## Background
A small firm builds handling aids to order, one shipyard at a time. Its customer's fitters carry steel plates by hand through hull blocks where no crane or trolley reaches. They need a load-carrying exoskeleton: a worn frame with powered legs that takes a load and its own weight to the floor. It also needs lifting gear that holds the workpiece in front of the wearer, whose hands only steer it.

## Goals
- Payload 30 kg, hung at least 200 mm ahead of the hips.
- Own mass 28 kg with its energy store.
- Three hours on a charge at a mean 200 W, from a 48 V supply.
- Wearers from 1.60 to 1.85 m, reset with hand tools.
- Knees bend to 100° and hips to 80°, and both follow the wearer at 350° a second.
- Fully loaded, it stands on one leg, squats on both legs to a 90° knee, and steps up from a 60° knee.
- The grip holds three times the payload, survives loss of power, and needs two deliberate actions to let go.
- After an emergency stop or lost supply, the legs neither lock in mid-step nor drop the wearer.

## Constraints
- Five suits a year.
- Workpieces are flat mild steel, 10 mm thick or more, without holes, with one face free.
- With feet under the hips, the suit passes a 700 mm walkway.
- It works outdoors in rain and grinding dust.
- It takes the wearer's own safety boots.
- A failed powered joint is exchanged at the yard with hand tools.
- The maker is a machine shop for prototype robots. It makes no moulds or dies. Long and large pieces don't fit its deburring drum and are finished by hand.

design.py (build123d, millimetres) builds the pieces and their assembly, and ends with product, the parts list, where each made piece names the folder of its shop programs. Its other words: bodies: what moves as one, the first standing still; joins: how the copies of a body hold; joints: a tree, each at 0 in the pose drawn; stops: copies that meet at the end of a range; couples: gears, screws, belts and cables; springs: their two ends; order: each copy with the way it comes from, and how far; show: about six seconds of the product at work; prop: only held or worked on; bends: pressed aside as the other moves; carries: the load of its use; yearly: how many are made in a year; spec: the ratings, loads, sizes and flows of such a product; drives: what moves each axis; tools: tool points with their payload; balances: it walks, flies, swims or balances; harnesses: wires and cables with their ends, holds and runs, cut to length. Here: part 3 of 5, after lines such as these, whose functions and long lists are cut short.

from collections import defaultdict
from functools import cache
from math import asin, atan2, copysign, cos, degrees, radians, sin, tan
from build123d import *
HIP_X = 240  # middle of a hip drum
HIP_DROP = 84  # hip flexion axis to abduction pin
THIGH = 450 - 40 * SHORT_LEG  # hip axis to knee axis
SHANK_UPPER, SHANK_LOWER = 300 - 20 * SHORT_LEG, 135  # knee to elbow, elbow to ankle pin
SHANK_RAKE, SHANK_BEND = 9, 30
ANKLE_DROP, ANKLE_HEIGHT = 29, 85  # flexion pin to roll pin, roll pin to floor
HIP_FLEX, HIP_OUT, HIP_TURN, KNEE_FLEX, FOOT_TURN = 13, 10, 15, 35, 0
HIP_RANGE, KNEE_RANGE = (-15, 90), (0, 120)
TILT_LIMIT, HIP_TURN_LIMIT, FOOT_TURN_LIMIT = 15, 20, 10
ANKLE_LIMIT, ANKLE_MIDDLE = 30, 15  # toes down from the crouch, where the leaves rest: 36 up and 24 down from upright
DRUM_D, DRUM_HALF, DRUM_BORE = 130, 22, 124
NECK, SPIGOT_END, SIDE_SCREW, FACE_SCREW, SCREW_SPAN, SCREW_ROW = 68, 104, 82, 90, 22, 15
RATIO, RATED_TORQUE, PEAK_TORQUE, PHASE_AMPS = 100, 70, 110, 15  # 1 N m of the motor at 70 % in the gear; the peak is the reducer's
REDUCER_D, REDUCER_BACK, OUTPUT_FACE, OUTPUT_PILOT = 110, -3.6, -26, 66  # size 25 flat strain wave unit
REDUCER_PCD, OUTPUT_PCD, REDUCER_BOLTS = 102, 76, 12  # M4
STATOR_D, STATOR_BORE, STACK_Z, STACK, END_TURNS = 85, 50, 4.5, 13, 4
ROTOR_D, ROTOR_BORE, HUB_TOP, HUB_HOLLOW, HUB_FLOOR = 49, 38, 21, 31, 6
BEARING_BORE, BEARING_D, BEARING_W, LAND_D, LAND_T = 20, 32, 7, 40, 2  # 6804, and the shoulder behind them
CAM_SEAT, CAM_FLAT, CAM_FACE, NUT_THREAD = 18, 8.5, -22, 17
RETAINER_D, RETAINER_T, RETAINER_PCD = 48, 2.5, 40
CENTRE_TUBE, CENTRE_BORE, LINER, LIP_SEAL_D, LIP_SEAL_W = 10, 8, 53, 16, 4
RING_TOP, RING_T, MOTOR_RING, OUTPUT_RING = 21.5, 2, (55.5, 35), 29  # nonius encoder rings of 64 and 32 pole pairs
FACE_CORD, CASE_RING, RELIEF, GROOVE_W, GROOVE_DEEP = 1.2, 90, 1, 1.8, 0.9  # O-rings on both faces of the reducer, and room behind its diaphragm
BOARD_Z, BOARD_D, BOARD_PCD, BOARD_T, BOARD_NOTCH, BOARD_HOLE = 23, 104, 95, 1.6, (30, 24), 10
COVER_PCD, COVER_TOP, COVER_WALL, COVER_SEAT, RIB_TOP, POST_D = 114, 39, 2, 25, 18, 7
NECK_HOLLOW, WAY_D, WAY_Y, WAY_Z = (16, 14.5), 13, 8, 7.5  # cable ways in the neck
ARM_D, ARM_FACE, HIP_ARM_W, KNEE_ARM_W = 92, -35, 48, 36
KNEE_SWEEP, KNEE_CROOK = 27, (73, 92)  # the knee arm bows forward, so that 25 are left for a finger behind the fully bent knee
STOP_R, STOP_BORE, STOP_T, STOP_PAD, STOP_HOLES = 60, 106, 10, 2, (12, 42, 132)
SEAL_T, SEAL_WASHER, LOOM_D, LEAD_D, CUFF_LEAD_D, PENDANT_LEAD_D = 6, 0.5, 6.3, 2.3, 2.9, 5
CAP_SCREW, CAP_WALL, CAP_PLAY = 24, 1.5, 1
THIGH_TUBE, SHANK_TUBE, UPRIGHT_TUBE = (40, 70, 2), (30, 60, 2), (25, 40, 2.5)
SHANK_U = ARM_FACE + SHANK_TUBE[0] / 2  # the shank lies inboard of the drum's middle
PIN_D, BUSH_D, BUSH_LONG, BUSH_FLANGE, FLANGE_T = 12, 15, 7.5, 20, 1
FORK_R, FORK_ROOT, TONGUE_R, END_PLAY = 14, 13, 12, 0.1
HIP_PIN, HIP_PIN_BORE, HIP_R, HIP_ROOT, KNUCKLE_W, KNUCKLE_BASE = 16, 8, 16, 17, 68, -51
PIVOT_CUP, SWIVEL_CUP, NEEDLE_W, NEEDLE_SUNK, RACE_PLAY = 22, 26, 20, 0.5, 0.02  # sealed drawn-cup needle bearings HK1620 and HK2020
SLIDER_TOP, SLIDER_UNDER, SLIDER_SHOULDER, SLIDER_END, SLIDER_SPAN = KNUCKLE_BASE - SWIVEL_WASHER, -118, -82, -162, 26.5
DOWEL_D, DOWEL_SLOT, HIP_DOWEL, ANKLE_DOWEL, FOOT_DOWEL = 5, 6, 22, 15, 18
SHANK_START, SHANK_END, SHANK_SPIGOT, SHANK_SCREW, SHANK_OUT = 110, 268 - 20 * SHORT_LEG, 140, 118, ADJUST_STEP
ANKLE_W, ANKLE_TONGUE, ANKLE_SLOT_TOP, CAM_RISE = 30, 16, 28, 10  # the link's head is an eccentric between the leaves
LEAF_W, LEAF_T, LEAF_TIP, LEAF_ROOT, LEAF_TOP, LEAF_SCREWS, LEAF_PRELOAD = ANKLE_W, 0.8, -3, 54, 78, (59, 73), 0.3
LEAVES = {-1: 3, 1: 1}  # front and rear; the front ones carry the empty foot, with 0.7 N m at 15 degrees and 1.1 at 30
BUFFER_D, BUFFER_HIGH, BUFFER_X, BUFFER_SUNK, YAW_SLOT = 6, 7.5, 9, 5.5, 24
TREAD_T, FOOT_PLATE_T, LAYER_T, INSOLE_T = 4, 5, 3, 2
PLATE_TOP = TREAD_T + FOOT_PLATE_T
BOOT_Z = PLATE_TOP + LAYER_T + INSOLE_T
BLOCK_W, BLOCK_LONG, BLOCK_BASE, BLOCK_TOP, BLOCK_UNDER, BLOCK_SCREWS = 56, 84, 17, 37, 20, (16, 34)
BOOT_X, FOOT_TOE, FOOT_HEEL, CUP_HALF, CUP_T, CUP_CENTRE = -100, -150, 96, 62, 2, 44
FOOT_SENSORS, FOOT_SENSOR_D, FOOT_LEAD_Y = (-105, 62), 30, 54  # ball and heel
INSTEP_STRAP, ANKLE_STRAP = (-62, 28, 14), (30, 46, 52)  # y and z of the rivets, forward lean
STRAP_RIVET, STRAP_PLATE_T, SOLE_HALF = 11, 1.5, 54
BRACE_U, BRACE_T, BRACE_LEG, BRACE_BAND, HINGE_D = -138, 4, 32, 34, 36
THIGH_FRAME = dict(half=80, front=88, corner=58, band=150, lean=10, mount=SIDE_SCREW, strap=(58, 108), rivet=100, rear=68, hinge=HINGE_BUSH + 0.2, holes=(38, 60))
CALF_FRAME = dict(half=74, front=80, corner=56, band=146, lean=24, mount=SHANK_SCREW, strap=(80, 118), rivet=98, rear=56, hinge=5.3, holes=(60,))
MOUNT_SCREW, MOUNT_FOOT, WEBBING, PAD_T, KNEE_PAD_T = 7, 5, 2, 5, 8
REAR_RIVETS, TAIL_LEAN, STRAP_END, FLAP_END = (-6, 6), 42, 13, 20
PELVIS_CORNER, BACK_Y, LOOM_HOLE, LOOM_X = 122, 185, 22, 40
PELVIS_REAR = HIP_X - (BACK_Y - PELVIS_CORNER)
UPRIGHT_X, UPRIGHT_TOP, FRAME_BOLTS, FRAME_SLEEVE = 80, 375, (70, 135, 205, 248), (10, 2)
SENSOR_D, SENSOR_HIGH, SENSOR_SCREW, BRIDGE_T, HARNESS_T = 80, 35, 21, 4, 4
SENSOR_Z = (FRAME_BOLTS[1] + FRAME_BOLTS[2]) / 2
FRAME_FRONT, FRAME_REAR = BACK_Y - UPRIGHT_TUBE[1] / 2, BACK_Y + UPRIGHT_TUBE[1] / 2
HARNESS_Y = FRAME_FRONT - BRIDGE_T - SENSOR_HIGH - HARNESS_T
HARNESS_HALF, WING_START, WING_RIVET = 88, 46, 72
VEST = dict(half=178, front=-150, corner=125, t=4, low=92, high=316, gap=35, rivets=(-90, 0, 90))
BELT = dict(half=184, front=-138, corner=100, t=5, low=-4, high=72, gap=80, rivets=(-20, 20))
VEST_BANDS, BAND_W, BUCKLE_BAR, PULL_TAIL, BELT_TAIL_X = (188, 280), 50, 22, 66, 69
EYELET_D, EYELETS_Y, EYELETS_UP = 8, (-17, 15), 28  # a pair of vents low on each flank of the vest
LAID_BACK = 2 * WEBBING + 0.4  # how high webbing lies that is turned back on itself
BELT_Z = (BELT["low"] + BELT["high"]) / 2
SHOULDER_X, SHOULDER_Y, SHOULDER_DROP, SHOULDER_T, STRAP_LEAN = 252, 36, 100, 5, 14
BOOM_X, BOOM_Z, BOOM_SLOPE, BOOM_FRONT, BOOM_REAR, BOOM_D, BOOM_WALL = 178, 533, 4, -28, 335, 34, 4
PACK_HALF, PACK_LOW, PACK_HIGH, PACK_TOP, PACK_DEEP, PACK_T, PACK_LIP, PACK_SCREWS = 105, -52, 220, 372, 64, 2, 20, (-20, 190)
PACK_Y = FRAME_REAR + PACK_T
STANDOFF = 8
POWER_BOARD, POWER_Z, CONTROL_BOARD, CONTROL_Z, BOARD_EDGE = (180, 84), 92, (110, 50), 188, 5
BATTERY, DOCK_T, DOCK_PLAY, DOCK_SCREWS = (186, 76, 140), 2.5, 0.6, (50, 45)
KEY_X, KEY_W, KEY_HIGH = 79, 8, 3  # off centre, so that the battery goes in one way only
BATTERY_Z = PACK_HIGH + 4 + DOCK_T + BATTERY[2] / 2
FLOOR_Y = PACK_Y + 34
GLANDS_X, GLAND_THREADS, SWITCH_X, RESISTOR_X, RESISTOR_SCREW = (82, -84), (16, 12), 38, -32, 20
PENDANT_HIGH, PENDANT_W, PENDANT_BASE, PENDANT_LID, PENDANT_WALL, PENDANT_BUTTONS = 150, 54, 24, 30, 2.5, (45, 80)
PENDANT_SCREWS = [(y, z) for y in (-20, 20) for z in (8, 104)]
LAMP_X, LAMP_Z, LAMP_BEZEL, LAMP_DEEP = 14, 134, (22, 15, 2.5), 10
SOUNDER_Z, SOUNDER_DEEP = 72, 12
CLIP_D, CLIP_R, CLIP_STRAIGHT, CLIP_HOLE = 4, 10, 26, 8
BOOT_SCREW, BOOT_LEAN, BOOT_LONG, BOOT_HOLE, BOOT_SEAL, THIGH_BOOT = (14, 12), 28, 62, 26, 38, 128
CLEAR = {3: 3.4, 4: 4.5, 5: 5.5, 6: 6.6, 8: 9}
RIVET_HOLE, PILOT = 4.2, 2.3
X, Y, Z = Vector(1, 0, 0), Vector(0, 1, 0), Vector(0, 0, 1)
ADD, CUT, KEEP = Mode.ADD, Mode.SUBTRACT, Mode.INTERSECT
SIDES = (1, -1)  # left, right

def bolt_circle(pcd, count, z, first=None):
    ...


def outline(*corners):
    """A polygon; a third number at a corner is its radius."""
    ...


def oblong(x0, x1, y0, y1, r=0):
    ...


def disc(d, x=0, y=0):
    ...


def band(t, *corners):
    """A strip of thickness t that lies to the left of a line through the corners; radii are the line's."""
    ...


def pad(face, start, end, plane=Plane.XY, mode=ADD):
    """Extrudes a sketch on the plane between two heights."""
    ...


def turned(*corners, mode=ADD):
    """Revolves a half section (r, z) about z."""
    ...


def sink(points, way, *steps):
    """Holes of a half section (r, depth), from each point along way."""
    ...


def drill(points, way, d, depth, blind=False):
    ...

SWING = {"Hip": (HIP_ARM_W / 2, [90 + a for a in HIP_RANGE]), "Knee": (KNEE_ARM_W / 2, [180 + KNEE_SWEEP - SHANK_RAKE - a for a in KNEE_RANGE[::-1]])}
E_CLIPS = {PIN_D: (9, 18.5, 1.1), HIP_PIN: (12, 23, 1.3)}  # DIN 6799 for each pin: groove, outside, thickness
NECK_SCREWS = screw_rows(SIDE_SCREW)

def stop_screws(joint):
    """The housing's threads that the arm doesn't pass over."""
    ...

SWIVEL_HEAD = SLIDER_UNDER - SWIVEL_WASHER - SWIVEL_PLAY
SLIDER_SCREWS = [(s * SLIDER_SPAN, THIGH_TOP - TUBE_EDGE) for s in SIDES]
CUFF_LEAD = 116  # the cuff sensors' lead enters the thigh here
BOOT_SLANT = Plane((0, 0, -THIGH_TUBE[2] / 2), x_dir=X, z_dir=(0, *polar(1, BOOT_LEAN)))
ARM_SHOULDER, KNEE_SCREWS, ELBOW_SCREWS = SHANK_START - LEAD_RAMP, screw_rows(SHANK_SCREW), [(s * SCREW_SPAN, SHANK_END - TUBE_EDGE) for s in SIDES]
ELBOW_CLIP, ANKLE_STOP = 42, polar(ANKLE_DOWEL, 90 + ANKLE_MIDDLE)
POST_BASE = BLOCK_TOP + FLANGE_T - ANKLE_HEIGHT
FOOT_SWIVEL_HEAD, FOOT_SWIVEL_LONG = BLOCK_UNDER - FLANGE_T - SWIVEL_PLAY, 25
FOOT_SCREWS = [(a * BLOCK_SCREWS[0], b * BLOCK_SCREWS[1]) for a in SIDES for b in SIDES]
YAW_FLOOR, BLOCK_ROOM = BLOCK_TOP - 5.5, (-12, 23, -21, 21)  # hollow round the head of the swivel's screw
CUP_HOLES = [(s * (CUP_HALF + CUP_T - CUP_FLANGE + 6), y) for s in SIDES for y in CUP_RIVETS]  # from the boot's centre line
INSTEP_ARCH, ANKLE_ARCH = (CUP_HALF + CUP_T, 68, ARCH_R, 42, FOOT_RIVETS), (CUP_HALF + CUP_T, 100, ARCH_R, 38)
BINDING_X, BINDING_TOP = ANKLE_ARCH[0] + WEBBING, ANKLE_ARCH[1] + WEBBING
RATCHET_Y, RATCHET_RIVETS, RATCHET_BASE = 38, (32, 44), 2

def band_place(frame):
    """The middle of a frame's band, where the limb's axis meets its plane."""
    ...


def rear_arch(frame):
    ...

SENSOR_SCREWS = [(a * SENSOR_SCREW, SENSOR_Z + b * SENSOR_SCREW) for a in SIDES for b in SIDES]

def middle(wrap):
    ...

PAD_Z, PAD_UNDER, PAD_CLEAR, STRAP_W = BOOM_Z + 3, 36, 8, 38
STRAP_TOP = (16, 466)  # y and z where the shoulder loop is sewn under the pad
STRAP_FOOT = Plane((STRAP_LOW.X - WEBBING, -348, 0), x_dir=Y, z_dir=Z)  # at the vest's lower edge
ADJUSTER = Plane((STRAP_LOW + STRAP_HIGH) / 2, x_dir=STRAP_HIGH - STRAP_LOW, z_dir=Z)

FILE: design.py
# ======== Backpack: x and z as in the trunk, y from the rear of the uprights

BOARD_SCREWS = {name: [(a * (w / 2 - BOARD_EDGE), z + b * (h / 2 - BOARD_EDGE)) for a in SIDES for b in SIDES]
                for name, (w, h), z in (("power", POWER_BOARD, POWER_Z), ("control", CONTROL_BOARD, CONTROL_Z))}
DOCK_POINTS = [(a * DOCK_SCREWS[0], BATTERY_Z + b * DOCK_SCREWS[1]) for a in SIDES for b in SIDES]
LIP_SCREW, LIP_ENDS, FLOOR, FLOOR_HALF = 14, (PACK_LOW + 10, PACK_HIGH - 6), FLOOR_Y - FRAME_REAR, PACK_HALF - 8
SEAM, GASKET_HALF, GASKET_W, GASKET_T, GASKET_GAP = 0.3, 100, 5, 3, 2  # the foam is squeezed by a third
SENSOR_LEAD = (0, 149)


@cache
def make_chassis():
    t, half = PACK_T, PACK_HALF - 2 * PACK_T
    with BuildPart() as chassis:
        pad(oblong(-half, half, PACK_LOW + 2 * t, PACK_TOP, 3), -t, 0, Plane.XZ)
        pad(band(t, (-PACK_HALF, PACK_LIP + t), (-PACK_HALF, 0, 2 * t), (PACK_HALF, 0, 2 * t), (PACK_HALF, PACK_LIP + t)), *LIP_ENDS)
        pad(band(t, (0, PACK_LOW + 10), (0, PACK_LOW, 2 * t), (PACK_DEEP, PACK_LOW)), -FLOOR_HALF, FLOOR_HALF, Plane.YZ)
        face = lambda points: [(x, 0, z) for x, z in points]
        drill(face((s * UPRIGHT_X, z) for s in SIDES for z in FRAME_BOLTS), Y, CLEAR[5], t)
        drill(face((s * LOOM_X, 0) for s in SIDES), Y, LOOM_HOLE, t)
        drill(face([SENSOR_LEAD]), Y, 12, t)
        drill(face(BOARD_SCREWS["power"] + BOARD_SCREWS["control"] + DOCK_POINTS), Y, 4.2, t)
        pad(oblong(-38, 38, PACK_HIGH + 20, PACK_TOP - 20, 12), -t, 0, Plane.XZ, CUT)
        drill([(PACK_HALF, LIP_SCREW, z) for z in PACK_SCREWS], -X, 4.2, 2 * PACK_HALF)
        for x, thread in zip(GLANDS_X, GLAND_THREADS):
            drill([(x, FLOOR, PACK_LOW)], Z, thread + 0.3, t)
        drill([(SWITCH_X, FLOOR, PACK_LOW)], Z, 22.3, t)
        drill([(RESISTOR_X + s * RESISTOR_SCREW, FLOOR + s * 10.7, PACK_LOW) for s in SIDES], Z, 4.2, t)
    return chassis.part


TIE_MOUNT_HIGH, TIE_MOUNTS = 4, (0, 110)


@cache
def make_tie_mount():
    with BuildPart() as mount:
        pad(oblong(-9.5, 9.5, -9.5, 9.5, 2), 0, 1)
        pad(oblong(-5, 5, -4, 4), 1, TIE_MOUNT_HIGH)
        pad(oblong(-2.5, 2.5, -4, 4), 1, TIE_MOUNT_HIGH - 1, mode=CUT)
    return mount.part


def tie_bridge(x, y, z):
    """A bridge on a left wall, for a cable tie round a lead that runs along z."""
    pad(oblong(y - 6, y + 6, z - 6, z + 6, 2), x - 1, x + 5, Plane.YZ)
    pad(oblong(y - 7, y + 7, z - 2.5, z + 2.5), x, x + 2.5, Plane.YZ, CUT)


COVER_HALF, LEAD_TIES = PACK_HALF + SEAM + 2, (46, (170, 95))


@cache
def make_pack_cover():
    """Laps the chassis' lips, closes the corners beside its floor, and presses a rain seal along the top."""
    deep, wall, front = PACK_DEEP + SEAM + 2, 2, PACK_T + SEAM
    with BuildPart() as cover:
        pad(oblong(-COVER_HALF, COVER_HALF, front, deep), PACK_LOW, PACK_HIGH)
        fillet([e for e in cover.edges() if e.center().Y > deep - 1 and e.center().Z > PACK_LOW + 1], 6)
        with BuildPart(mode=CUT) as room:
            pad(oblong(wall - COVER_HALF, COVER_HALF - wall, 0, deep - wall), PACK_LOW - 1, PACK_HIGH - wall)
            fillet([e for e in room.edges() if e.center().Y > deep - wall - 1 and e.center().Z > PACK_LOW], 4)
        for s in SIDES:
            corner = (s * (FLOOR_HALF + SEAM), s * (COVER_HALF - 1))
            pad(oblong(*corner, front, deep - 1.9) & oblong(-COVER_HALF, COVER_HALF, -10, deep, 6), PACK_LOW, PACK_LOW + PACK_T)
            pad(oblong(*corner, front, front + wall), PACK_LOW, LIP_ENDS[0] - SEAM)
        pad(oblong(1 - COVER_HALF, COVER_HALF - 1, front, PACK_T + GASKET_GAP + wall), LIP_ENDS[1] + SEAM, PACK_HIGH - 1)
        pad(oblong(-GASKET_HALF, GASKET_HALF, 0, PACK_T + GASKET_GAP), LIP_ENDS[1], PACK_HIGH, mode=CUT)
        drill([(COVER_HALF, LIP_SCREW, z) for z in PACK_SCREWS], -X, CLEAR[3], 2 * COVER_HALF)
        for z in LEAD_TIES[1]:
            tie_bridge(COVER_HALF, LEAD_TIES[0], z)
    return cover.part


@cache
def make_pack_gasket():
    with BuildPart() as gasket:
        pad(oblong(-GASKET_HALF, GASKET_HALF, 0, GASKET_W), 0, GASKET_T)
    return gasket.part


DOCK_HALF, DOCK_BACK, DOCK_RIVET, SOCKETS_Y = BATTERY[0] / 2 + DOCK_PLAY + DOCK_T, 5, 50, 42


@cache
def make_battery_dock():
    """Origin on the chassis, ahead of the middle of the battery, which slides in from the rear."""
    h, deep = BATTERY[2] / 2 + DOCK_PLAY, DOCK_BACK + BATTERY[1] - 8
    with BuildPart() as dock:
        pad(oblong(-DOCK_HALF, DOCK_HALF, -h - DOCK_T, h + DOCK_T, 8), -deep, 0, Plane.XZ)
        pad(oblong(DOCK_T - DOCK_HALF, DOCK_HALF - DOCK_T, -h, h, 5.5), -deep, -DOCK_BACK, Plane.XZ, CUT)
        for x0, x1 in ((-87, -60), (-40, 40), (60, 87)):
            pad(oblong(x0, x1, 12 - h, h - 12, 8), -DOCK_BACK, 0, Plane.XZ, CUT)
        pad(oblong(-70, 70, 20, 90, 15), -h - DOCK_T, h + DOCK_T, mode=CUT)
        pad(oblong(SOCKETS_Y - 14, deep + 10, -63, -24, 6), 0, DOCK_HALF, Plane.YZ, CUT)
        pad(oblong(KEY_X + DOCK_PLAY - KEY_W / 2, KEY_X - DOCK_PLAY + KEY_W / 2, -h, KEY_HIGH - h), -deep, -DOCK_BACK, Plane.XZ)
        for s in SIDES:
            sink([(s * DOCK_HALF, DOCK_RIVET, 10)], -s * X, (RIVET_HOLE / 2, 0), (RIVET_HOLE / 2, DOCK_T))
        sink([(x, DOCK_BACK, z - BATTERY_Z) for x, z in DOCK_POINTS], -Y, (3.3, 0), (3.3, 2.2), (1.7, 2.2), (1.7, DOCK_BACK))
    return dock.part


MAIN_SOCKET, CHARGE_SOCKET = -50, -34


@cache
def make_battery():
    w, d, h = BATTERY
    with BuildPart() as battery:
        Box(w, d, h)
        fillet(battery.edges(), 6)
        for s in SIDES:  # grooves that locate the strap
            pad(oblong(s * (w / 2 - 3), s * w, -d, d), 5, 15, mode=CUT)
        pad(oblong(KEY_X - KEY_W / 2, KEY_X + KEY_W / 2, -d, d), -h / 2, KEY_HIGH - h / 2, mode=CUT)
        y = SOCKETS_Y - DOCK_BACK - d / 2
        pad(oblong(y - 8, y + 8, MAIN_SOCKET - 4.3, MAIN_SOCKET + 4.3), w / 2 - 8, w / 2, Plane.YZ, CUT)
        pad(oblong(y - 5.3, y + 5.3, CHARGE_SOCKET - 2.8, CHARGE_SOCKET + 2.8), w / 2 - 6, w / 2, Plane.YZ, CUT)
        for z, pitch, d in ((MAIN_SOCKET, 7.2, 4.4), (CHARGE_SOCKET, 5, 2.8)):  # XT60 and XT30 contacts
            for s in SIDES:
                pad(disc(d, y + s * pitch / 2, z), w / 2 - 8, w / 2, Plane.YZ)
    return battery.part


BATTERY_ARCH = (DOCK_HALF, DOCK_BACK + BATTERY[1] - DOCK_RIVET, 8, 38)


@cache
def make_flat_board(w, h):
    with BuildPart() as board:
        pad(oblong(-w / 2, w / 2, -h / 2, h / 2, 3), 0, BOARD_T)
        drill([(a * (w / 2 - BOARD_EDGE), b * (h / 2 - BOARD_EDGE), 0) for a in SIDES for b in SIDES], Z, 3.2, BOARD_T)
    return board.part


@cache
def make_panel_switch(thread, deep, head, high, bar):
    """Origin on the outside of the panel."""
    with BuildPart() as switch:
        r = thread / 2
        turned((0, -deep), (r - 0.7, -deep), (r - 0.7, -10), (r, -10), (r, 0), (r + 2.5, 0), (r + 2.5, 2.5), (0, 2.5))
        if bar:
            pad(oblong(-head / 2, head / 2, -4, 4, 3), 2.5, high)
        else:
            turned((0, 2.5), (r - 1.5, 2.5), (r - 1.5, high - 7), (head / 2, high - 7), (head / 2, high - 1.5, 3), (0, high))
    return switch.part


@cache
def make_push_button():
    with BuildPart() as button:
        turned((0, -13), (5.4, -13), (5.4, -8), (6, -8), (6, 0), (8.5, 0), (8, 2), (5, 2), (5, 4, 1), (0, 4))
    return button.part


@cache
def make_brake_resistor():
    with BuildPart() as resistor:
        pad(oblong(-25, 25, -8, 8), 0, 16)
        for s in SIDES:
            pad(oblong(s * 15, s * 25, 0, s * 14.5), 0, 2.5)
        for y in (-5, 0, 5):
            pad(oblong(-25, 25, y - 1, y + 1), 14, 16, mode=CUT)
        pad(disc(3, 0, 8), -31, 31, Plane.YZ)
        sink([(s * RESISTOR_SCREW, s * 10.7, 16) for s in SIDES], -Z, (3.2, 0), (3.2, 13.5), (1.7, 13.5), (1.7, 16))
    return resistor.part


# ======== Pendant: the halves meet at x = 0

PENDANT_LUG, PENDANT_GLAND, STOP_BUTTON = (-17, PENDANT_HIGH + 9), -11.5, 13


def pendant_plan(inset=0):
    return oblong(inset - PENDANT_W / 2, PENDANT_W / 2 - inset, inset, PENDANT_HIGH - inset, 6 - inset)


@cache
def make_pendant_base():
    t = PENDANT_WALL
    with BuildPart() as base:
        pad(pendant_plan(), -PENDANT_BASE, 0, Plane.YZ)
        fillet(base.faces().sort_by(Axis.X)[0].edges(), 3)
        pad(pendant_plan(t), t - PENDANT_BASE, 0, Plane.YZ, CUT)
        for y, z in PENDANT_SCREWS:
            pad(disc(10, y, z), t - PENDANT_BASE, 0, Plane.YZ)
        pad(disc(18, 0, PENDANT_LUG[1]) + oblong(-9, 9, PENDANT_HIGH - 1, PENDANT_LUG[1]), PENDANT_LUG[0] - 2, PENDANT_LUG[0] + 2, Plane.YZ)
        drill([(PENDANT_LUG[0] - 2, 0, PENDANT_LUG[1])], X, CLIP_HOLE, 4)
        sink([(-PENDANT_BASE, y, z) for y, z in PENDANT_SCREWS], X, (3.2, 0), (3.2, PENDANT_BASE - 3), (1.6, PENDANT_BASE - 3), (1.6, PENDANT_BASE))
        drill([(-PENDANT_BASE, 0, z) for z in PENDANT_BUTTONS], X, 12.2, t)
        drill([(PENDANT_GLAND, 0, 0)], Z, 12.3, t)
    return base.part


@cache
def make_pendant_lid():
    t, low = PENDANT_WALL, PENDANT_LID - 8
    side = lambda inset: outline((0, -1), (low - inset, -1), (PENDANT_LID + 4 - inset, 112, 30), (PENDANT_LID - 3 - inset, PENDANT_HIGH + 1), (0, PENDANT_HIGH + 1))
    with BuildPart() as lid:
        pad(pendant_plan(), 0, 40, Plane.YZ)
        pad(side(0), -PENDANT_W, PENDANT_W, Plane.XZ, KEEP)
        with BuildPart(mode=CUT):
            pad(pendant_plan(t), 0, 40, Plane.YZ)
            pad(side(t), -PENDANT_W, PENDANT_W, Plane.XZ, KEEP)
        for y, z in PENDANT_SCREWS:
            pad(disc(10, y, z), 0, 12, Plane.YZ)
        drill([(0, y, z) for y, z in PENDANT_SCREWS], X, PILOT, 9)
        drill([(STOP_BUTTON, 0, PENDANT_HIGH)], -Z, 16.3, t)
        drill([(LAMP_X, -PENDANT_W / 2, LAMP_Z)], Y, 12.2, t)
        drill([(LAMP_X, PENDANT_W / 2, SOUNDER_Z)], -Y, 16.3, t)
    return lid.part


@cache
def make_warning_lamp():
    """Origin on the outside of the panel."""
    w, h, high = LAMP_BEZEL
    with BuildPart() as lamp:
        pad(disc(12), -LAMP_DEEP, 0)
        pad(oblong(-w / 2, w / 2, -h / 2, h / 2, 1.5), 0, high)
        pad(oblong(1.5 - w / 2, w / 2 - 1.5, 1.5 - h / 2, h / 2 - 1.5, 1), high, high + 0.5)
    return lamp.part


@cache
def make_sounder():
    with BuildPart() as sounder:
        turned((0, -SOUNDER_DEEP), (8, -SOUNDER_DEEP), (8, 0), (10, 0), (10, 3, 1), (1.5, 3), (1.5, 1), (0, 1))
    return sounder.part


# ======== Assembly: every copy is placed once, in the order in which it is fitted
# Screws in tapped holes, the shaft nuts and the bail's shoulder screws are set with thread locker, which no join names

PLACES, BODIES, JOINS, JOINTS, STOPS, COUPLES, DRIVES, BENDS, SPRINGS = defaultdict(list), defaultdict(list), [], [], [], [], [], [], []
SCREW_NAMES = {"ISO4762": "Cap screw", "ISO7380": "Button screw", "ISO10642": "Sunk screw"}


def at(frame, point=(0, 0, 0), z=Z, x=None):
    return frame * Plane(point, x_dir=x, z_dir=z).location


def spot(frame, *point):
    return [round(v, 3) for v in (frame * Pos(*point)).position]


def toward(frame, way):
    return [round(v, 5) + 0.0 for v in (frame * Pos(way)).position - frame.position]


def copy(name, body, place):
    PLACES[name].append(place)
    BODIES[body].append(f"{name}-{len(PLACES[name])}")
    return BODIES[body][-1]


def join(how, piece, *others):
    JOINS.extend([other, piece, how] for other in others)


def hinge(name, on, moves, frame, axis, limits=None, **words):
    JOINTS.append({"name": name, "type": "hinge", "on": on, "moves": moves, "at": spot(frame, 0, 0, 0), "axis": toward(frame, axis), **({"range": list(limits)} if limits else {}), **words})


def limited(name, on, moves, frame, axis, limits, now, pairs, **words):
    """A joint that stands at now within its limits, and the copies that meet at each of them."""
    ends = [round(v - now, 2) for v in limits]
    hinge(name, on, moves, frame, axis, ends, **words)
    STOPS.extend({"joint": name, "at": end, "between": list(pair)} for end, pair in zip(ends, pairs))


class Stage:
    """Steps of the order: the main line, or a group that is built aside."""

    def __init__(self, name=None):
        self.name, self.steps = name, []

    def step(self, copies, way=None, travel=60, **words):
        self.steps.append({"put": copies, **({"from": way, "travel": travel} if way and self.steps else {}), **words})

    def put(self, name, body, *places, way=Z, travel=60, **words):
        """Copies that come along way, in their own coordinates."""
        copies, ways = [copy(name, body, place) for place in places], defaultdict(list)
        for one, place in zip(copies, places):
            ways[way and tuple(toward(place, way))].append(one)
        for world, some in ways.items():
            self.step(some, world and list(world), travel, **words)
        return copies if len(copies) > 1 else copies[0]

    def screws(self, kind, d, long, body, frame, points, up):
        return self.put(f"{SCREW_NAMES[kind]} M{d}x{long}", body, *[at(frame, p, up) for p in points], travel=long + 10)

    def rivets(self, grip, body, *places):
        return self.put(f"Rivet 4x{grip:g}", body, *places, travel=grip + 10)

    def tapping(self, body, frame, points, up, long=9.5):
        return self.put(f"Tapping screw 2.9x{long:g}", body, *[at(frame, p, up) for p in points], travel=20)

    def take(self, group, way=None, travel=80, **words):
        first = not self.steps
        self.steps.append({"group": group.name, "steps": group.steps})
        self.steps.append({"put": ["@" + group.name], **({"from": way, "travel": travel} if way and not first else {}), **words})


def leg_frames(trunk, s):
    """The frames of one leg in its stance; the ankle's two tilts keep the sole flat."""
    f = {"hip": trunk * Pos(s * HIP_X, 0, 0)}
    f["arm"] = f["hip"] * Rot(X=-HIP_FLEX)
    f["knuckle"] = f["arm"] * Pos(0, 0, -HIP_DROP) * Rot(Y=-s * HIP_OUT)
    f["thigh"] = f["knuckle"] * Rot(Z=s * HIP_TURN)
    f["knee"] = f["thigh"] * Pos(0, 0, HIP_DROP - THIGH)
    f["shank"] = f["knee"] * Rot(X=KNEE_FLEX + SHANK_RAKE)
    f["ankle"] = f["shank"] * Pos(s * SHANK_U, 0, -SHANK_UPPER) * Rot(X=-SHANK_BEND) * Pos(0, 0, -SHANK_LOWER)
    up = (f["ankle"].inverse() * Pos(f["ankle"].position + Z)).position
    f["flex"], f["roll"] = degrees(atan2(-up.Y, up.Z)), degrees(asin(up.X))
    f["link"] = f["ankle"] * Rot(X=f["flex"])
    f["post"] = f["link"] * Pos(0, 0, -ANKLE_DROP) * Rot(Y=f["roll"])
    f["foot"] = f["post"] * Pos(0, 0, -ANKLE_HEIGHT) * Rot(Z=s * FOOT_TURN)
    return f


TRUNK = Pos(0, 0, -leg_frames(Pos(), 1)["foot"].position.Z)
LEGS = {s: leg_frames(TRUNK, s) for s in SIDES}
SIDE = {1: "left", -1: "right"}
PACK = TRUNK * Pos(0, FRAME_REAR, 0)
WIRED = {}  # copies and frames that the harnesses name


def pressed_bushes(stage, body, host, frame, half, axis, name="Pivot bush", centre=(0, 0, 0), travel=20):
    join("press", host, *stage.put(name, body, *[at(frame, Vector(centre) + axis * (s * half), axis * s) for s in SIDES], travel=travel))


def pinned(stage, name, body, frame, grip, axis, side, clip="E-clip", d=PIN_D):
    """A headed pin through a fork, and its E-clip, which comes from side."""
    stage.put(name, body, at(frame, axis * (grip / 2), axis), travel=grip + 10)
    stage.put(clip, body, at(frame, axis * (-grip / 2 - 0.15 - E_CLIPS[d][2]), axis, axis.cross(side)), way=-Y, travel=25)

def drive(name, s, fixed_body, moving_body, fixed, moving, joint, axis, limits, now):
    """One drive module with its output arm, without the cover."""
    stage, rotor = Stage(name + " drive"), name + " rotor"
    housing = stage.put("Drive housing", fixed_body, fixed)
    for k in (1, 2):
        place = fixed * Pos(0, 0, -k * BEARING_W)
        stage.step([copy("Bearing outer ring", fixed_body, place), copy("Bearing inner ring", rotor, place)], toward(fixed, -Z), 45)
    boss = at(fixed, (0, 0, -2 * BEARING_W), -Z, X)
    stage.put("Bearing retainer", fixed_body, boss, travel=30)
    stage.screws("ISO10642", 3, 8, fixed_body, boss, bolt_circle(RETAINER_PCD, 3, RETAINER_T), Z)
    stator = stage.put("Stator", fixed_body, fixed, travel=30)
    join("glue", housing, stator)
    spindle = Stage(name + " rotor set")
    shaft = spindle.put("Rotor shaft", rotor, fixed)
    magnets = spindle.put("Rotor", rotor, fixed * Pos(0, 0, STACK_Z), travel=20)
    join("glue", shaft, magnets, spindle.put("Motor encoder ring", rotor, fixed * Pos(0, 0, RING_TOP - RING_T), travel=10))
    join("press", shaft, spindle.put("Lip seal", rotor, fixed * Pos(0, 0, HUB_FLOOR - LIP_SEAL_W), travel=20))
    stage.take(spindle, toward(fixed, Z), 55)
    stage.put("Case O-ring", fixed_body, fixed * Pos(0, 0, REDUCER_BACK + RELIEF / 2), way=-Z, travel=30)
    reducer = [copy("Flexspline", fixed_body, fixed), copy("Output bearing", fixed_body, fixed), copy("Circular spline", moving_body, moving), copy("Wave generator", rotor, fixed)]
    stage.step(reducer, toward(fixed, -Z), 40)
    stage.screws("ISO4762", 4, 16, fixed_body, fixed, bolt_circle(REDUCER_PCD, REDUCER_BOLTS, 0, 0), Z)
    stage.put("Shaft nut", rotor, at(fixed, (0, 0, CAM_FACE), -Z), travel=20)
    output = Stage(name + " output")
    arm = output.put("Hip arm" if joint == "Hip" else SIDE[s].title() + " knee arm", moving_body, moving)
    tube = output.put("Centre tube", moving_body, moving, travel=55)
    join("press", arm, tube)
    output.put("Output O-ring", moving_body, moving * Pos(0, 0, OUTPUT_FACE - GROOVE_DEEP / 2), travel=55)
    if joint == "Hip":
        pressed_bushes(output, moving_body, arm, moving, HIP_ARM_W / 2 - NEEDLE_SUNK - NEEDLE_W, Y, "Pivot bearing", (HIP_DROP, 0, 0), 30)
    else:
        join("glue", tube, output.put("Lead liner", moving_body, moving * Pos(0, 0, ARM_FACE + SEAL_T), travel=60))
    stage.take(output, toward(fixed, -Z), 60)
    stage.screws("ISO4762", 4, 12, moving_body, moving, bolt_circle(OUTPUT_PCD, REDUCER_BOLTS, ARM_FACE + 4.4), -Z)
    join("glue", tube, stage.put("Output encoder ring", moving_body, moving * Pos(0, 0, RING_TOP), travel=20))
    lugs, (half, ends), pads = Stage(name + " stop"), SWING[joint], []
    rim = fixed * Pos(0, 0, -DRUM_HALF - STOP_T / 2) * Rot(X=90 - 90 * s)
    stop = lugs.put(joint + " stop", fixed_body, rim * Pos(0, 0, -STOP_T / 2))
    for k, angle in zip(SIDES, ends):
        reach = sum((d**2 / 4 - (half + STOP_PAD) ** 2) ** 0.5 for d in (STOP_BORE, DRUM_D)) / 2
        pads.append(lugs.put("Stop pad", fixed_body, at(rim * Rot(Z=-angle), (reach, k * (half + STOP_PAD), 0), -k * Y, X), travel=10))
    join("glue", stop, *pads)
    stage.take(lugs, toward(fixed, -Z), 20)
    stage.screws("ISO7380", 5, 20, fixed_body, fixed, [(x, s * y, -DRUM_HALF - STOP_T) for x, y in stop_screws(joint)], -Z)
    board = stage.put("Drive board", fixed_body, fixed * Pos(0, 0, BOARD_Z), travel=20)
    stage.screws("ISO4762", 3, 8, fixed_body, fixed, bolt_circle(BOARD_PCD, 4, BOARD_Z + BOARD_T), Z)
    limited(name, fixed_body, moving_body, fixed, axis, limits, now, [(arm, p) for p in (pads if joint == "Hip" else pads[::-1])])
    hinge(rotor, fixed_body, rotor, fixed, axis)
    COUPLES.append({"follows": rotor, "drive": name, "ratio": RATIO + 1, "between": [reducer[3], reducer[2]], "unit": True})
    DRIVES.append({"joint": name, "by": [stator, magnets], "rated": RATED_TORQUE, "peak": PEAK_TORQUE, "speed": 390, "brake": False})
    WIRED[name] = dict(fixed=fixed, moving=moving, housing=housing, board=board, stator=stator, arm=arm, tube=tube, bodies=(fixed_body, moving_body))
    return stage


def hub_cap(stage, name):
    """A seal closes the centre tube, then the cap goes on."""
    unit = WIRED[name]
    body, moving = unit["bodies"][1], unit["moving"]
    seal, cap = ("Centre seal", "Hub cap") if name.endswith("knee") else ("Centre plug", "Hip hub cap")
    unit["centre"] = stage.put(seal, body, moving * Pos(0, 0, ARM_FACE), way=-Z, travel=15)
    join("press", unit["tube"], unit["centre"])
    stage.put(cap, body, at(moving, (0, 0, ARM_FACE), -Z, X), travel=20)
    stage.screws("ISO7380", 3, 8, body, moving, [(0, s * CAP_SCREW, ARM_FACE - CAP_PLAY - CAP_WALL) for s in SIDES], -Z)


def drive_cover(stage, name):
    """Seals close both cable ways, then the cover goes on."""
    body, fixed = WIRED[name]["bodies"][0], WIRED[name]["fixed"]
    kinds = ("Loom seal", "Lead seal" if name.endswith("knee") else "Blind seal")
    WIRED[name]["seals"] = {k: stage.put(kind, body, at(fixed, (NECK - SEAL_T, k * WAY_Y, WAY_Z), X), way=None, path=[toward(fixed, X * -8), toward(fixed, Z * 30)]) for k, kind in zip(SIDES, kinds)}
    join("press", WIRED[name]["housing"], *WIRED[name]["seals"].values())
    lid = Stage(name + " cover")
    lid.put("Drive cover", body, fixed)
    lid.put("Cover O-ring", body, fixed * Pos(0, 0, 20.25), way=-Z, travel=10)
    stage.take(lid, toward(fixed, Z), 30)
    stage.put("Sealing washer", body, *[at(fixed, p) for p in bolt_circle(COVER_PCD, 4, COVER_SEAT)], travel=15)
    stage.screws("ISO4762", 3, 12, body, fixed, bolt_circle(COVER_PCD, 4, COVER_SEAT + SEAL_WASHER), Z)


def tube_screws(stage, body, frame, half, points, sides=SIDES):
    for side in sides:
        stage.screws("ISO7380", 5, 10, body, frame, [(side * half, y, z) for y, z in points], side * X)


def face_screws(stage, body, fixed):
    for side in SIDES:
        stage.screws("ISO7380", 5, 10, body, fixed, [(FACE_SCREW, side * THIGH_TUBE[1] / 2, 0)], side * Y)


def loom_boot(stage, body, place):
    boot = stage.put("Loom boot", body, place, travel=20)
    stage.tapping(body, place, [(s * BOOT_SCREW[0], BOOT_SCREW[1], 3) for s in SIDES], Z)
    return dict(boot=boot, body=body, seat=place * BOOT_SLANT.offset(BOOT_SEAL).location)


def boot_seal(stage, boot):
    boot["seal"] = stage.put("Loom seal", boot["body"], boot["seat"], travel=35)
    join("press", boot["boot"], boot["seal"])


def cuff_mount(stage, name, body, place):
    stage.put(name, body, place, travel=20)
    stage.screws("ISO7380", 5, 16, body, place, [(0, s * SCREW_SPAN, MOUNT_FOOT) for s in SIDES], Z)


def cable_clip(stage, body, place):
    clip = stage.put("Cable clip", body, place, travel=15)
    stage.screws("ISO7380", 4, 8, body, place, [(0, 0, 2)], Z)
    return clip, place


def arch_strap(stage, name, body, place, arch, tapes=("Loop tape", "Hook tape")):
    """Drawn closed: the loop tape is sewn on the strap, the hook tape under the flap."""
    half, reach, corner = arch[:3]
    curve = place * Pos(half + WEBBING - corner, reach + WEBBING - corner, 0)
    strap = stage.put(name + " strap", body, place, way=Y)
    loop, hook = (copy(tape, body, curve) for tape in tapes)
    stage.step([loop, hook], toward(place, Y))
    join("sew", strap, loop)
    join("sew", stage.put(name + " flap", body, place, way=Y), hook)


def strap_ends(stage, body, place):
    """A plate and two rivets on each end of a foot strap."""
    for k in SIDES:
        end = at(place, (k * BINDING_X, 0, 0), k * X, Z)
        stage.put("Strap plate", body, end, travel=15)
        stage.rivets(CUP_T + WEBBING + STRAP_PLATE_T, body, *[end * Pos(a * STRAP_RIVET, 0, STRAP_PLATE_T) for a in SIDES])


def foot(s):
    """Plate, block and post, with sensors and binding."""
    f, side = LEGS[s], SIDE[s]
    body, post_body, frame = side + " foot", side + " ankle post", f["foot"]
    flat = lambda low, high: frame * Pos(0, 0, low) if s > 0 else frame * Pos(0, 0, high) * Rot(Y=180)
    boot = frame * Pos(s * BOOT_X, 0, 0)
    stage, swivel = Stage(body), Stage(side + " ankle swivel")
    plate = stage.put("Foot plate", body, flat(TREAD_T, PLATE_TOP))
    stage.put("Heel cup", body, boot, travel=30)
    stage.rivets(FOOT_PLATE_T + CUP_T, body, *[at(boot, (x, y, TREAD_T), -Z) for x, y in CUP_HOLES])
    join("glue", plate, stage.put("Tread", body, flat(0, TREAD_T), way=-s * Z, travel=20))
    layer = stage.put("Sensor layer", body, flat(PLATE_TOP, PLATE_TOP + LAYER_T), way=s * Z, travel=80)
    sensors = stage.put("Foot sensor", body, *[boot * Pos(0, y, PLATE_TOP) for y in FOOT_SENSORS], travel=20)
    join("glue", plate, layer, *sensors)
    instep, ankle = (boot * Pos(0, y, z) * Rot(X=90 + lean) * Rot(Y=90 + 90 * s) for y, z, lean in (INSTEP_STRAP, ANKLE_STRAP))
    arch_strap(stage, "Instep", body, instep, INSTEP_ARCH)
    strap_ends(stage, body, instep)
    stage.put("Ankle strap", body, ankle, way=X, travel=20)
    flap = stage.put("Ankle flap", body, ankle, way=-X, travel=20)
    strap_ends(stage, body, ankle)
    stage.put("Ratchet buckle", body, ankle, way=X, travel=20)
    stage.rivets(WEBBING + RATCHET_BASE, body, *[at(ankle, (BINDING_X - WEBBING, y, 0), -X) for y in RATCHET_RIVETS])
    join("sew", flap, stage.put("Ladder strap", body, ankle, way=Y))
    turn = frame if s > 0 else frame * Rot(Z=180)
    block = swivel.put("Foot block", body, turn)
    pressed_bushes(swivel, body, block, turn, (BLOCK_TOP - BLOCK_UNDER) / 2, Z, centre=(0, 0, (BLOCK_TOP + BLOCK_UNDER) / 2))
    buffers = swivel.put("Yaw buffer", body, *[turn * Pos(0, FOOT_DOWEL, YAW_FLOOR) * Rot(Z=a) for a in (0, 180)], travel=15)
    join("glue", block, *buffers)
    fork_set = Stage(post_body)
    post = fork_set.put("Ankle post", post_body, f["post"])
    dowels = fork_set.put("Dowel 5x12", post_body, *[f["post"] * Pos(0, k * s * FOOT_DOWEL, POST_BASE - 5.5) for k in SIDES], way=-Z, travel=15)
    join("press", post, *dowels)
    pads = fork_set.put("Roll buffer", post_body, *[f["post"] * Pos(k * BUFFER_X, 0, -FORK_ROOT - BUFFER_SUNK) for k in SIDES], travel=40)
    join("glue", post, *pads)
    swivel.take(fork_set, [0, 0, 1], 20)
    join("glue", post, swivel.put("Shoulder screw 12x25", post_body, at(frame, (0, 0, FOOT_SWIVEL_HEAD), -Z), travel=60))  # retaining compound
    stage.take(swivel, [0, 0, 1], 30)
    stage.screws("ISO7380", 5, 12, body, frame, [(x, y, TREAD_T) for x, y in FOOT_SCREWS], -Z)
    clip = cable_clip(stage, body, frame * Pos(0, BLOCK_SCREWS[1], BLOCK_BASE) * Rot(Z=90))
    limited(side + " foot turn", post_body, body, frame, s * Z, (-FOOT_TURN_LIMIT, FOOT_TURN_LIMIT), FOOT_TURN, [(dowels[1], block)] * 2)
    BENDS.extend([b, dowels[0]] for b in buffers)
    WIRED[body] = dict(sensors=sensors, clip=clip, layer=layer, plate=plate, insole=flat(BOOT_Z - INSOLE_T, BOOT_Z), boot=boot)
    return stage, post, pads


def brace(s):
    """Both frames with their hinges, straps, pads and sensors."""
    f, side = LEGS[s], SIDE[s]
    stage, halves = Stage(side + " brace"), {}
    for name, frame, body, place in (("Thigh", THIGH_FRAME, side + " thigh", f["knee"] * Pos(s * BRACE_U, 0, 0)),
                                     ("Calf", CALF_FRAME, side + " shank", f["shank"] * Pos(s * BRACE_U, 0, 0) * Rot(Y=180))):
        half, ahead, group = frame["half"], place * band_place(frame), Stage(f"{side} {name.lower()} cuff")
        shell = group.put(name + " frame", body, place)
        pads = [group.put(name + " pad", body, ahead * Rot(Y=a), travel=45) for a in (0, 180)]
        front = at(ahead, (0, -frame["front"], 0), -Y, X)
        sensor = group.put("Cuff sensor", body, front, way=-Z, travel=20)
        join("glue", shell, *pads, sensor)
        group.put(name + " front strap", body, place, way=-Y, travel=100)
        group.rivets(BRACE_T + WEBBING, body, *[at(place, (k * half, 0, frame["rivet"]), k * X) for k in SIDES])
        rear = place * Pos(0, 0, frame["band"] - 4)
        arch_strap(group, name + " rear", body, rear, rear_arch(frame))
        outer = s if name == "Thigh" else -s
        if name == "Calf":
            group.put("Calf strap tail", body, at(rear * Rot(X=TAIL_LEAN), (outer * half, 0, 0), outer * Y, Z), way=Y, travel=20)
        else:
            group.put("Hinge spacer", body, *[at(place, (k * (half - BRACE_T), 0, 0), k * X) for k in SIDES], way=-Z, travel=15)
        for k in SIDES:
            more = WEBBING * (name == "Calf" and k == outer)
            group.rivets(BRACE_T + WEBBING + more, body, *[at(rear, (k * (half + more), y, 0), k * X) for y in REAR_RIVETS])
        halves[name] = dict(frame=shell, place=place, front=front, sensor=sensor, body=body, outer=outer, half=half, mount=frame["mount"], ahead=ahead)
        stage.take(group, toward(place, Z), 80)
    calf = halves["Calf"]
    for k in SIDES:
        hub = at(calf["place"], (k * calf["half"], 0, 0), k * X)
        stage.put("Hinge cap", calf["body"], hub, travel=15)
        stage.screws("ISO7380", 5, 16, calf["body"], hub, [(0, 0, -BRACE_T)], -Z)
        join("glue", calf["frame"], stage.put("Knee pad", calf["body"], at(hub, (0, 0, -BRACE_T), -Z), travel=15))
    WIRED[side + " brace"] = halves
    return stage


def leg(main, s):
    f, side = LEGS[s], SIDE[s]
    hip, knee = side + " hip", side + " knee"
    arm_body, knuckle_body, thigh, shank, link_body = (f"{side} {n}" for n in ("hip arm", "hip knuckle", "thigh", "shank", "ankle link"))
    free = {"after": {knee: 45, hip: -HIP_FLEX}}
    module = lambda frame, neck: at(frame, z=s * X, x=neck)

    # Hip drive
    stage = drive(hip, s, "trunk", arm_body, module(f["hip"], Y), module(f["arm"], -Z), "Hip", -s * Z, HIP_RANGE, HIP_FLEX)
    hub_cap(stage, hip)
    main.take(stage, [0, -1, 0], 60)
    tube_screws(main, "trunk", f["hip"], THIGH_TUBE[0] / 2, [(along, across) for across, along in NECK_SCREWS])
    face_screws(main, "trunk", WIRED[hip]["fixed"])

    # Abduction pin and swivel
    stage, fork_set = Stage(side + " hip swivel"), Stage(knuckle_body)
    handed = Rot(Z=90 - 90 * s)  # turned round, knuckle and slider serve the right leg
    slider = stage.put("Thigh slider", thigh, f["thigh"] * handed)
    pressed_bushes(stage, thigh, slider, f["thigh"], (SLIDER_TOP - SLIDER_UNDER) / 2 - NEEDLE_SUNK - NEEDLE_W, Z, "Swivel bearing", (0, 0, (SLIDER_TOP + SLIDER_UNDER) / 2), 90)
    shaft = Stage(side + " swivel spindle")
    spindle = shaft.put("Swivel spindle", knuckle_body, f["knuckle"])
    shaft.put("Swivel washer", knuckle_body, f["knuckle"] * Pos(0, 0, SWIVEL_HEAD), travel=110)
    stage.take(shaft, toward(f["thigh"], -Z), 170)
    stage.put("Swivel washer", knuckle_body, f["knuckle"] * Pos(0, 0, SLIDER_TOP), travel=40)
    knuckle = fork_set.put("Hip knuckle", knuckle_body, f["knuckle"] * handed)
    dowel = fork_set.put("Dowel 5x16", knuckle_body, f["knuckle"] * Pos(0, s * HIP_DOWEL, KNUCKLE_BASE - 6.2), way=-Z, travel=20)
    join("press", knuckle, dowel)
    buffer = fork_set.put("Hip buffer", knuckle_body, f["knuckle"] * handed * Rot(X=90), way=Y, travel=50)
    join("glue", knuckle, buffer)
    BENDS.append([buffer, WIRED[hip]["arm"]])
    stage.take(fork_set, toward(f["thigh"], Z), 40)
    stage.screws("ISO10642", 8, 20, knuckle_body, f["knuckle"], [(0, 0, -HIP_ROOT)], Z)
    join("glue", knuckle, spindle)  # retaining compound of the grade that is pressed out cold
    main.take(stage, toward(f["knuckle"], -Z), 45)
    for k in SIDES:
        main.put("Pivot washer", knuckle_body, at(f["knuckle"], (0, k * (HIP_ARM_W + END_PLAY) / 2, 0), k * Y, s * X), way=X, travel=40)
    pinned(main, "Hip pin", knuckle_body, f["knuckle"], KNUCKLE_W, -Y, -Z, "Hip E-clip", HIP_PIN)
    limited(hip + " out", arm_body, knuckle_body, f["knuckle"], -s * Y, (-TILT_LIMIT, TILT_LIMIT), HIP_OUT, [(knuckle, WIRED[hip]["arm"])] * 2, **free)
    limited(hip + " turn", knuckle_body, thigh, f["knuckle"] * Pos(0, 0, SLIDER_TOP), s * Z, (-HIP_TURN_LIMIT, HIP_TURN_LIMIT), HIP_TURN, [(dowel, slider)] * 2, **free)

    # Thigh and knee drive
    half = THIGH_TUBE[0] / 2
    main.put("Thigh tube", thigh, f["knee"], way=-Z, travel=80)
    tube_screws(main, thigh, f["knee"], half, SLIDER_SCREWS)
    main.put("Lead grommet", thigh, at(f["knee"], (-s * half, 0, CUFF_LEAD), -s * X), travel=15)
    main.put("Blind grommet", thigh, at(f["knee"], (s * half, 0, CUFF_LEAD), s * X), travel=15)
    WIRED[thigh] = loom_boot(main, thigh, at(f["knee"], (0, THIGH_TUBE[1] / 2, THIGH_BOOT), Y, -X))
    main.take(drive(knee, s, thigh, shank, module(f["knee"], Z), module(f["shank"] * Rot(X=-KNEE_SWEEP), -Z), "Knee", s * Z, KNEE_RANGE, KNEE_FLEX), toward(f["knee"], -Z), 60)
    tube_screws(main, thigh, f["knee"], half, NECK_SCREWS[:2], [s])
    tube_screws(main, thigh, f["knee"], half, NECK_SCREWS[2:])
    face_screws(main, thigh, WIRED[knee]["fixed"])
    cuff_mount(main, "Cuff mount", thigh, at(f["knee"], (-s * half, 0, SIDE_SCREW), -s * X, Z))

    # Shank and ankle
    tube, half = f["shank"] * Pos(s * SHANK_U, 0, 0), SHANK_TUBE[0] / 2
    down = lambda points: [(y, -z) for y, z in points]
    main.put("Shank tube", shank, tube, way=-Z, travel=50)
    tube_screws(main, shank, tube, half, down(KNEE_SCREWS[:2]), [s])
    tube_screws(main, shank, tube, half, down(KNEE_SCREWS[2:]))
    cuff_mount(main, "Calf mount", shank, at(tube, (-s * half, 0, -SHANK_SCREW), -s * X, Z))
    lower, cross = Stage(side + " lower shank"), Stage(link_body)
    elbow = lower.put("Shank elbow", shank, f["ankle"])
    link = cross.put("Ankle link", link_body, f["link"])
    pressed_bushes(cross, link_body, link, f["link"], ANKLE_TONGUE / 2, X)
    pressed_bushes(cross, link_body, link, f["link"], ANKLE_TONGUE / 2, Y, centre=(0, 0, -ANKLE_DROP))
    lower.take(cross, toward(f["ankle"], -Z), 50)
    dowel = lower.put("Dowel 5x30", shank, at(f["ankle"], (-ANKLE_W / 2, *ANKLE_STOP), X), travel=40)
    join("press", elbow, dowel)
    pinned(lower, "Ankle pin", shank, f["ankle"], ANKLE_W, s * X, Y)
    for k in SIDES:
        place, pack = at(f["ankle"], (0, k * FORK_R, 0), k * Y, -k * X), Stage(f"{side} {'rear' if k > 0 else 'front'} leaf pack")
        leaves = [pack.put("Ankle leaf", shank, place * Pos(0, 0, n * LEAF_T), travel=15) for n in range(LEAVES[k])]
        layers = [*leaves, pack.put("Leaf clamp", shank, place * Pos(0, 0, LEAVES[k] * LEAF_T), travel=15)]
        for under, over in zip(layers, layers[1:]):  # bonded under the clamp only, on two pins, so that the pack goes on as one; the screws carry it
            join("glue", under, over)
        BENDS.extend([leaf, link] for leaf in leaves)
        lower.take(pack, toward(place, Z), 15)
        lower.screws("ISO7380", 4, 12, shank, place, [(0, z, LEAVES[k] * LEAF_T + 2) for z in LEAF_SCREWS], Z)
    WIRED[shank] = dict(clip=cable_clip(lower, shank, at(f["ankle"], (-s * ANKLE_W / 2, 0, ELBOW_CLIP), -s * X, Y)))
    main.take(lower, toward(tube, -Z), 100)
    tube_screws(main, shank, tube, half, down(ELBOW_SCREWS))
    stage, post, pads = foot(s)
    main.take(stage, [0, 0, -1], 45)
    pinned(main, "Ankle pin", side + " ankle post", f["post"], ANKLE_W, -Y, s * X)
    limited(side + " ankle", shank, link_body, f["ankle"], X, (ANKLE_MIDDLE - ANKLE_LIMIT, ANKLE_MIDDLE + ANKLE_LIMIT), f["flex"], [(dowel, link)] * 2,
            holds_by="hand", **free)  # by the wearer's foot, against the leaves
    limited(side + " ankle roll", link_body, side + " ankle post", f["post"], Y, (-TILT_LIMIT, TILT_LIMIT), f["roll"], [(post, link)] * 2, **free)
    BENDS.extend([p, link] for p in pads)

    # The foot lead goes in now; hub cap and insole close over it
    wired = WIRED[side + " foot"]
    wired["laid"] = main.steps[-1]["put"][-1]
    hub_cap(main, knee)
    wired["insole"] = main.put("Insole", side + " foot", wired["insole"], way=None, path=[[0, 0, 2], toward(f["foot"], Y * -260)])
    join("glue", wired["layer"], wired["insole"])
    main.take(brace(s), toward(f["knee"], -s * X), 30)
    for cuff in WIRED[side + " brace"].values():
        main.screws("ISO7380", 5, 12, cuff["body"], cuff["place"], [(cuff["outer"] * (cuff["half"] - BRACE_T), k * MOUNT_SCREW, cuff["mount"]) for k in SIDES], -cuff["outer"] * X)


def back_frame(main):
    """TIG-welded, then powder-coated."""
    beam = main.put("Pelvis beam", "trunk", at(TRUNK, (0, BACK_Y, 0), X, Y))
    corners = {}
    for s in SIDES:
        corners[s] = at(TRUNK, (s * (HIP_X + PELVIS_REAR) / 2, (PELVIS_CORNER + BACK_Y) / 2, 0), (1, -s, 0), (s, 1, 0))
        corner = main.put("Pelvis corner", "trunk", corners[s], way=s * Z, travel=30)
        join("weld", corner, beam, main.put("Pelvis socket", "trunk", at(TRUNK, (s * HIP_X, 0, 0), Y, s * X), way=-Z, travel=30))
    for s in SIDES:
        upright = main.put("Upright", "trunk", TRUNK * Pos(s * UPRIGHT_X, BACK_Y, 0), travel=30)
        join("weld", upright, beam)
        join("glue", upright, *main.put("Frame sleeve", "trunk", *[at(TRUNK, (s * UPRIGHT_X, FRAME_FRONT, z), Y) for z in FRAME_BOLTS], travel=50))
    for s in SIDES:
        WIRED[SIDE[s] + " pelvis"] = loom_boot(main, "trunk", at(corners[s], (0, -THIGH_TUBE[1] / 2, 0), -Y, s * X))
    places = [at(TRUNK, (x, BACK_Y, -THIGH_TUBE[1] / 2), -Z, X) for x in TIE_MOUNTS]
    WIRED["tie mounts"] = list(zip(main.put("Tie mount", "trunk", *places, travel=10), places))
    join("glue", beam, *[mount for mount, _ in WIRED["tie mounts"]])


def backpack(main):
    stage = Stage("backpack")
    chassis = WIRED["chassis"] = stage.put("Chassis", "trunk", PACK)
    studs = BOARD_SCREWS["power"] + BOARD_SCREWS["control"]
    join("press", chassis, *stage.put("Standoff", "trunk", *[at(PACK, (x, 0, z), Y) for x, z in studs], way=-Z, travel=20))
    nuts = [at(PACK, (x, 0, z), -Y) for x, z in DOCK_POINTS] + [at(PACK, (s * (PACK_HALF - PACK_T), LIP_SCREW, z), -s * X) for s in SIDES for z in PACK_SCREWS]
    nuts += [at(PACK, (RESISTOR_X + s * RESISTOR_SCREW, FLOOR + s * 10.7, PACK_LOW), -Z) for s in SIDES]
    join("press", chassis, *stage.put("Clinch nut", "trunk", *nuts, travel=8))
    floor = PACK * Pos(0, FLOOR, PACK_LOW)
    WIRED["resistor"] = stage.put("Brake resistor", "trunk", floor * Pos(RESISTOR_X, 0, PACK_T), travel=25)
    stage.screws("ISO7380", 3, 8, "trunk", floor, [(RESISTOR_X + s * RESISTOR_SCREW, s * 10.7, PACK_T + 2.5) for s in SIDES], Z)
    WIRED["switch"] = stage.put("Main switch", "trunk", at(floor, (SWITCH_X, 0, 0), -Z, X), travel=45)
    stage.put("Panel nut M22", "trunk", floor * Pos(SWITCH_X, 0, PACK_T), travel=38)
    WIRED["glands"] = [stage.put(name, "trunk", at(floor, (x, 0, 0), -Z, X), travel=20) for name, x in zip(("Battery gland", "Pendant gland"), GLANDS_X)]
    for name, x in zip(("Battery gland nut", "Gland nut"), GLANDS_X):
        stage.put(name, "trunk", floor * Pos(x, 0, PACK_T), travel=15)
    join("glue", chassis, stage.put("Pack gasket", "trunk", at(PACK, (0, PACK_T, PACK_HIGH - 0.5), Y, X), travel=10))
    WIRED["grommet"] = stage.put("Sensor grommet", "trunk", at(PACK, (SENSOR_LEAD[0], PACK_T, SENSOR_LEAD[1]), Y), travel=15)
    main.take(stage, [0, 1, 0], 30)
    main.put("Loom grommet", "trunk", *[at(PACK, (s * LOOM_X, PACK_T, 0), Y) for s in SIDES], travel=15)

    # Body harness: it hangs on the force sensor alone, and comes off with four screws
    stage = Stage("body harness")
    front = lambda y: at(TRUNK, (0, y, 0), -Y, X)
    plate = stage.put("Harness plate", "trunk", front(HARNESS_Y + HARNESS_T))
    wings, cinches = {}, {}
    level = lambda s, z: TRUNK * Pos(0, 0, z) * Rot(Y=90 - 90 * s)
    for s in SIDES:
        for name, wrap in (("Vest", VEST), ("Belt", BELT)):
            wings[s, name] = stage.put(name + " wing", "trunk", level(s, middle(wrap)), way=-Y, travel=30)
            join("glue", plate, wings[s, name])
            stage.rivets(HARNESS_T + wrap["t"], "trunk", *[at(TRUNK, (s * WING_RIVET, HARNESS_Y + HARNESS_T, middle(wrap) + z), Y) for z in wrap["rivets"]])
        stage.put("Eyelet", "trunk", *[at(TRUNK, (s * VEST["half"], y, VEST["low"] + EYELETS_UP), s * X) for y in EYELETS_Y], travel=15)
    for buckle, name, wrap, z, up in (("Chest buckle", "Vest", VEST, VEST_BANDS[0], 1), ("Buckle", "Vest", VEST, VEST_BANDS[1], 1), ("Buckle", "Belt", BELT, BELT_Z, -1)):
        girth = Stage(f"girth at {z:g}")
        girth.put(buckle, "trunk", front(wrap["front"] - WEBBING) * Pos(0, z, 0))
        for s in SIDES:
            cinches[s, z] = girth.put(name + " cinch", "trunk", level(s, z), way=None, in_place="threaded")
            join("sew", wings[s, name], cinches[s, z])
        stage.take(girth, [0, 0, up], 170)
    join("sew", cinches[1, BELT_Z], stage.put("Belt tail", "trunk", at(TRUNK, (BELT_TAIL_X, BELT["front"] - LAID_BACK, BELT_Z), -X, -Z), way=Y, travel=20))  # it lengthens the cinch's own tail
    join("sew", wings[-1, "Vest"], stage.put("Vest tongue", "trunk", at(TRUNK, (0, VEST["front"] + VEST["t"], middle(VEST)), Y, X), travel=20))
    yoke = stage.put("Back yoke", "trunk", TRUNK, way=-Y, travel=20)
    for s in SIDES:
        curve = TRUNK * Pos(s * (BELT["half"] - BELT["corner"]), BELT["front"] + BELT["corner"], BELT_Z) * Rot(Z=s * 30)
        join("sew", wings[s, "Belt"], stage.put("Belt loop", "trunk", at(curve, (0, -BELT["corner"], 0), -X, -Z), way=Y, travel=20))
        shoulder_pad = stage.put("Shoulder pad", "trunk", at(TRUNK, (s * BOOM_X, SHOULDER_Y, PAD_Z), -s * Y, s * X), way=X, travel=50)
        join("sew", yoke, wings[s, "Vest"], shoulder_pad)
        place, straps = at(TRUNK * Pos(0, *STRAP_TOP) * Rot(X=-STRAP_LEAN), z=-s * Y, x=s * X), Stage(SIDE[s] + " shoulder strap")
        ring = copy("Strap ring", "trunk", place * STRAP_FOOT.location * Pos(0, -2 * WEBBING, 0))
        straps.step([copy("Strap adjuster", "trunk", at(place * ADJUSTER.location, z=-Y, x=X)), ring])
        strap, loop = (straps.put(name, "trunk", place, way=None, in_place="threaded") for name in ("Shoulder strap", "Shoulder loop"))
        join("sew", strap, cinches[s, VEST_BANDS[1]], ring)
        join("sew", shoulder_pad, loop)
        stage.take(straps, toward(place, s * Z), 80)
    mount = Stage("back sensor")
    mount.put("Sensor bridge", "trunk", front(FRAME_FRONT))
    WIRED["back sensor"] = mount.put("Back sensor", "trunk", front(FRAME_FRONT - BRIDGE_T) * Pos(0, SENSOR_Z, 0), travel=20)
    mount.screws("ISO7380", 5, 12, "trunk", front(FRAME_FRONT), [(x, z, 0) for x, z in SENSOR_SCREWS], -Z)
    main.take(mount, [0, -1, 0], 30)
    for z in FRAME_BOLTS:
        bridge = z in FRAME_BOLTS[1:3]
        main.screws("ISO7380", 5, 55 if bridge else 50, "trunk", TRUNK, [(s * UPRIGHT_X, PACK_Y, z) for s in SIDES], Y)
        main.put("Nut M5", "trunk", *[at(TRUNK, (s * UPRIGHT_X, FRAME_FRONT - BRIDGE_T * bridge, z), -Y) for s in SIDES], travel=20)
    main.take(stage, [0, -1, 0], 30)
    main.screws("ISO7380", 5, 12, "trunk", front(HARNESS_Y), [(x, z, 0) for x, z in SENSOR_SCREWS], Z)
    join("glue", plate, main.put("Back pad", "trunk", front(HARNESS_Y), travel=30))
    WIRED["cinches"] = cinches

    for name, key, z in (("Power board", "power", POWER_Z), ("Control board", "control", CONTROL_Z)):
        WIRED[key] = main.put(name, "trunk", at(PACK, (0, PACK_T + STANDOFF, z), Y, -X), travel=70)
        main.screws("ISO7380", 3, 8, "trunk", PACK, [(x, PACK_T + STANDOFF + BOARD_T, z) for x, z in BOARD_SCREWS[key]], Y)
    dock = PACK * Pos(0, PACK_T, BATTERY_Z)
    WIRED["dock"] = main.put("Battery dock", "trunk", dock, way=Y, travel=30)
    main.screws("ISO7380", 3, 8, "trunk", dock, [(x, DOCK_BACK - 2.2, z - BATTERY_Z) for x, z in DOCK_POINTS], Y)
    arch_strap(main, "Battery", "trunk", dock * Pos(0, DOCK_RIVET, 10), BATTERY_ARCH, ("Battery loop tape", "Battery hook tape"))
    main.rivets(4.5, "trunk", *[at(dock, (s * (DOCK_HALF + WEBBING), DOCK_RIVET, 10), s * X) for s in SIDES])
    WIRED["battery"] = main.put("Battery", "trunk", dock * Pos(0, DOCK_BACK + BATTERY[1] / 2, 0), way=Y, travel=90)
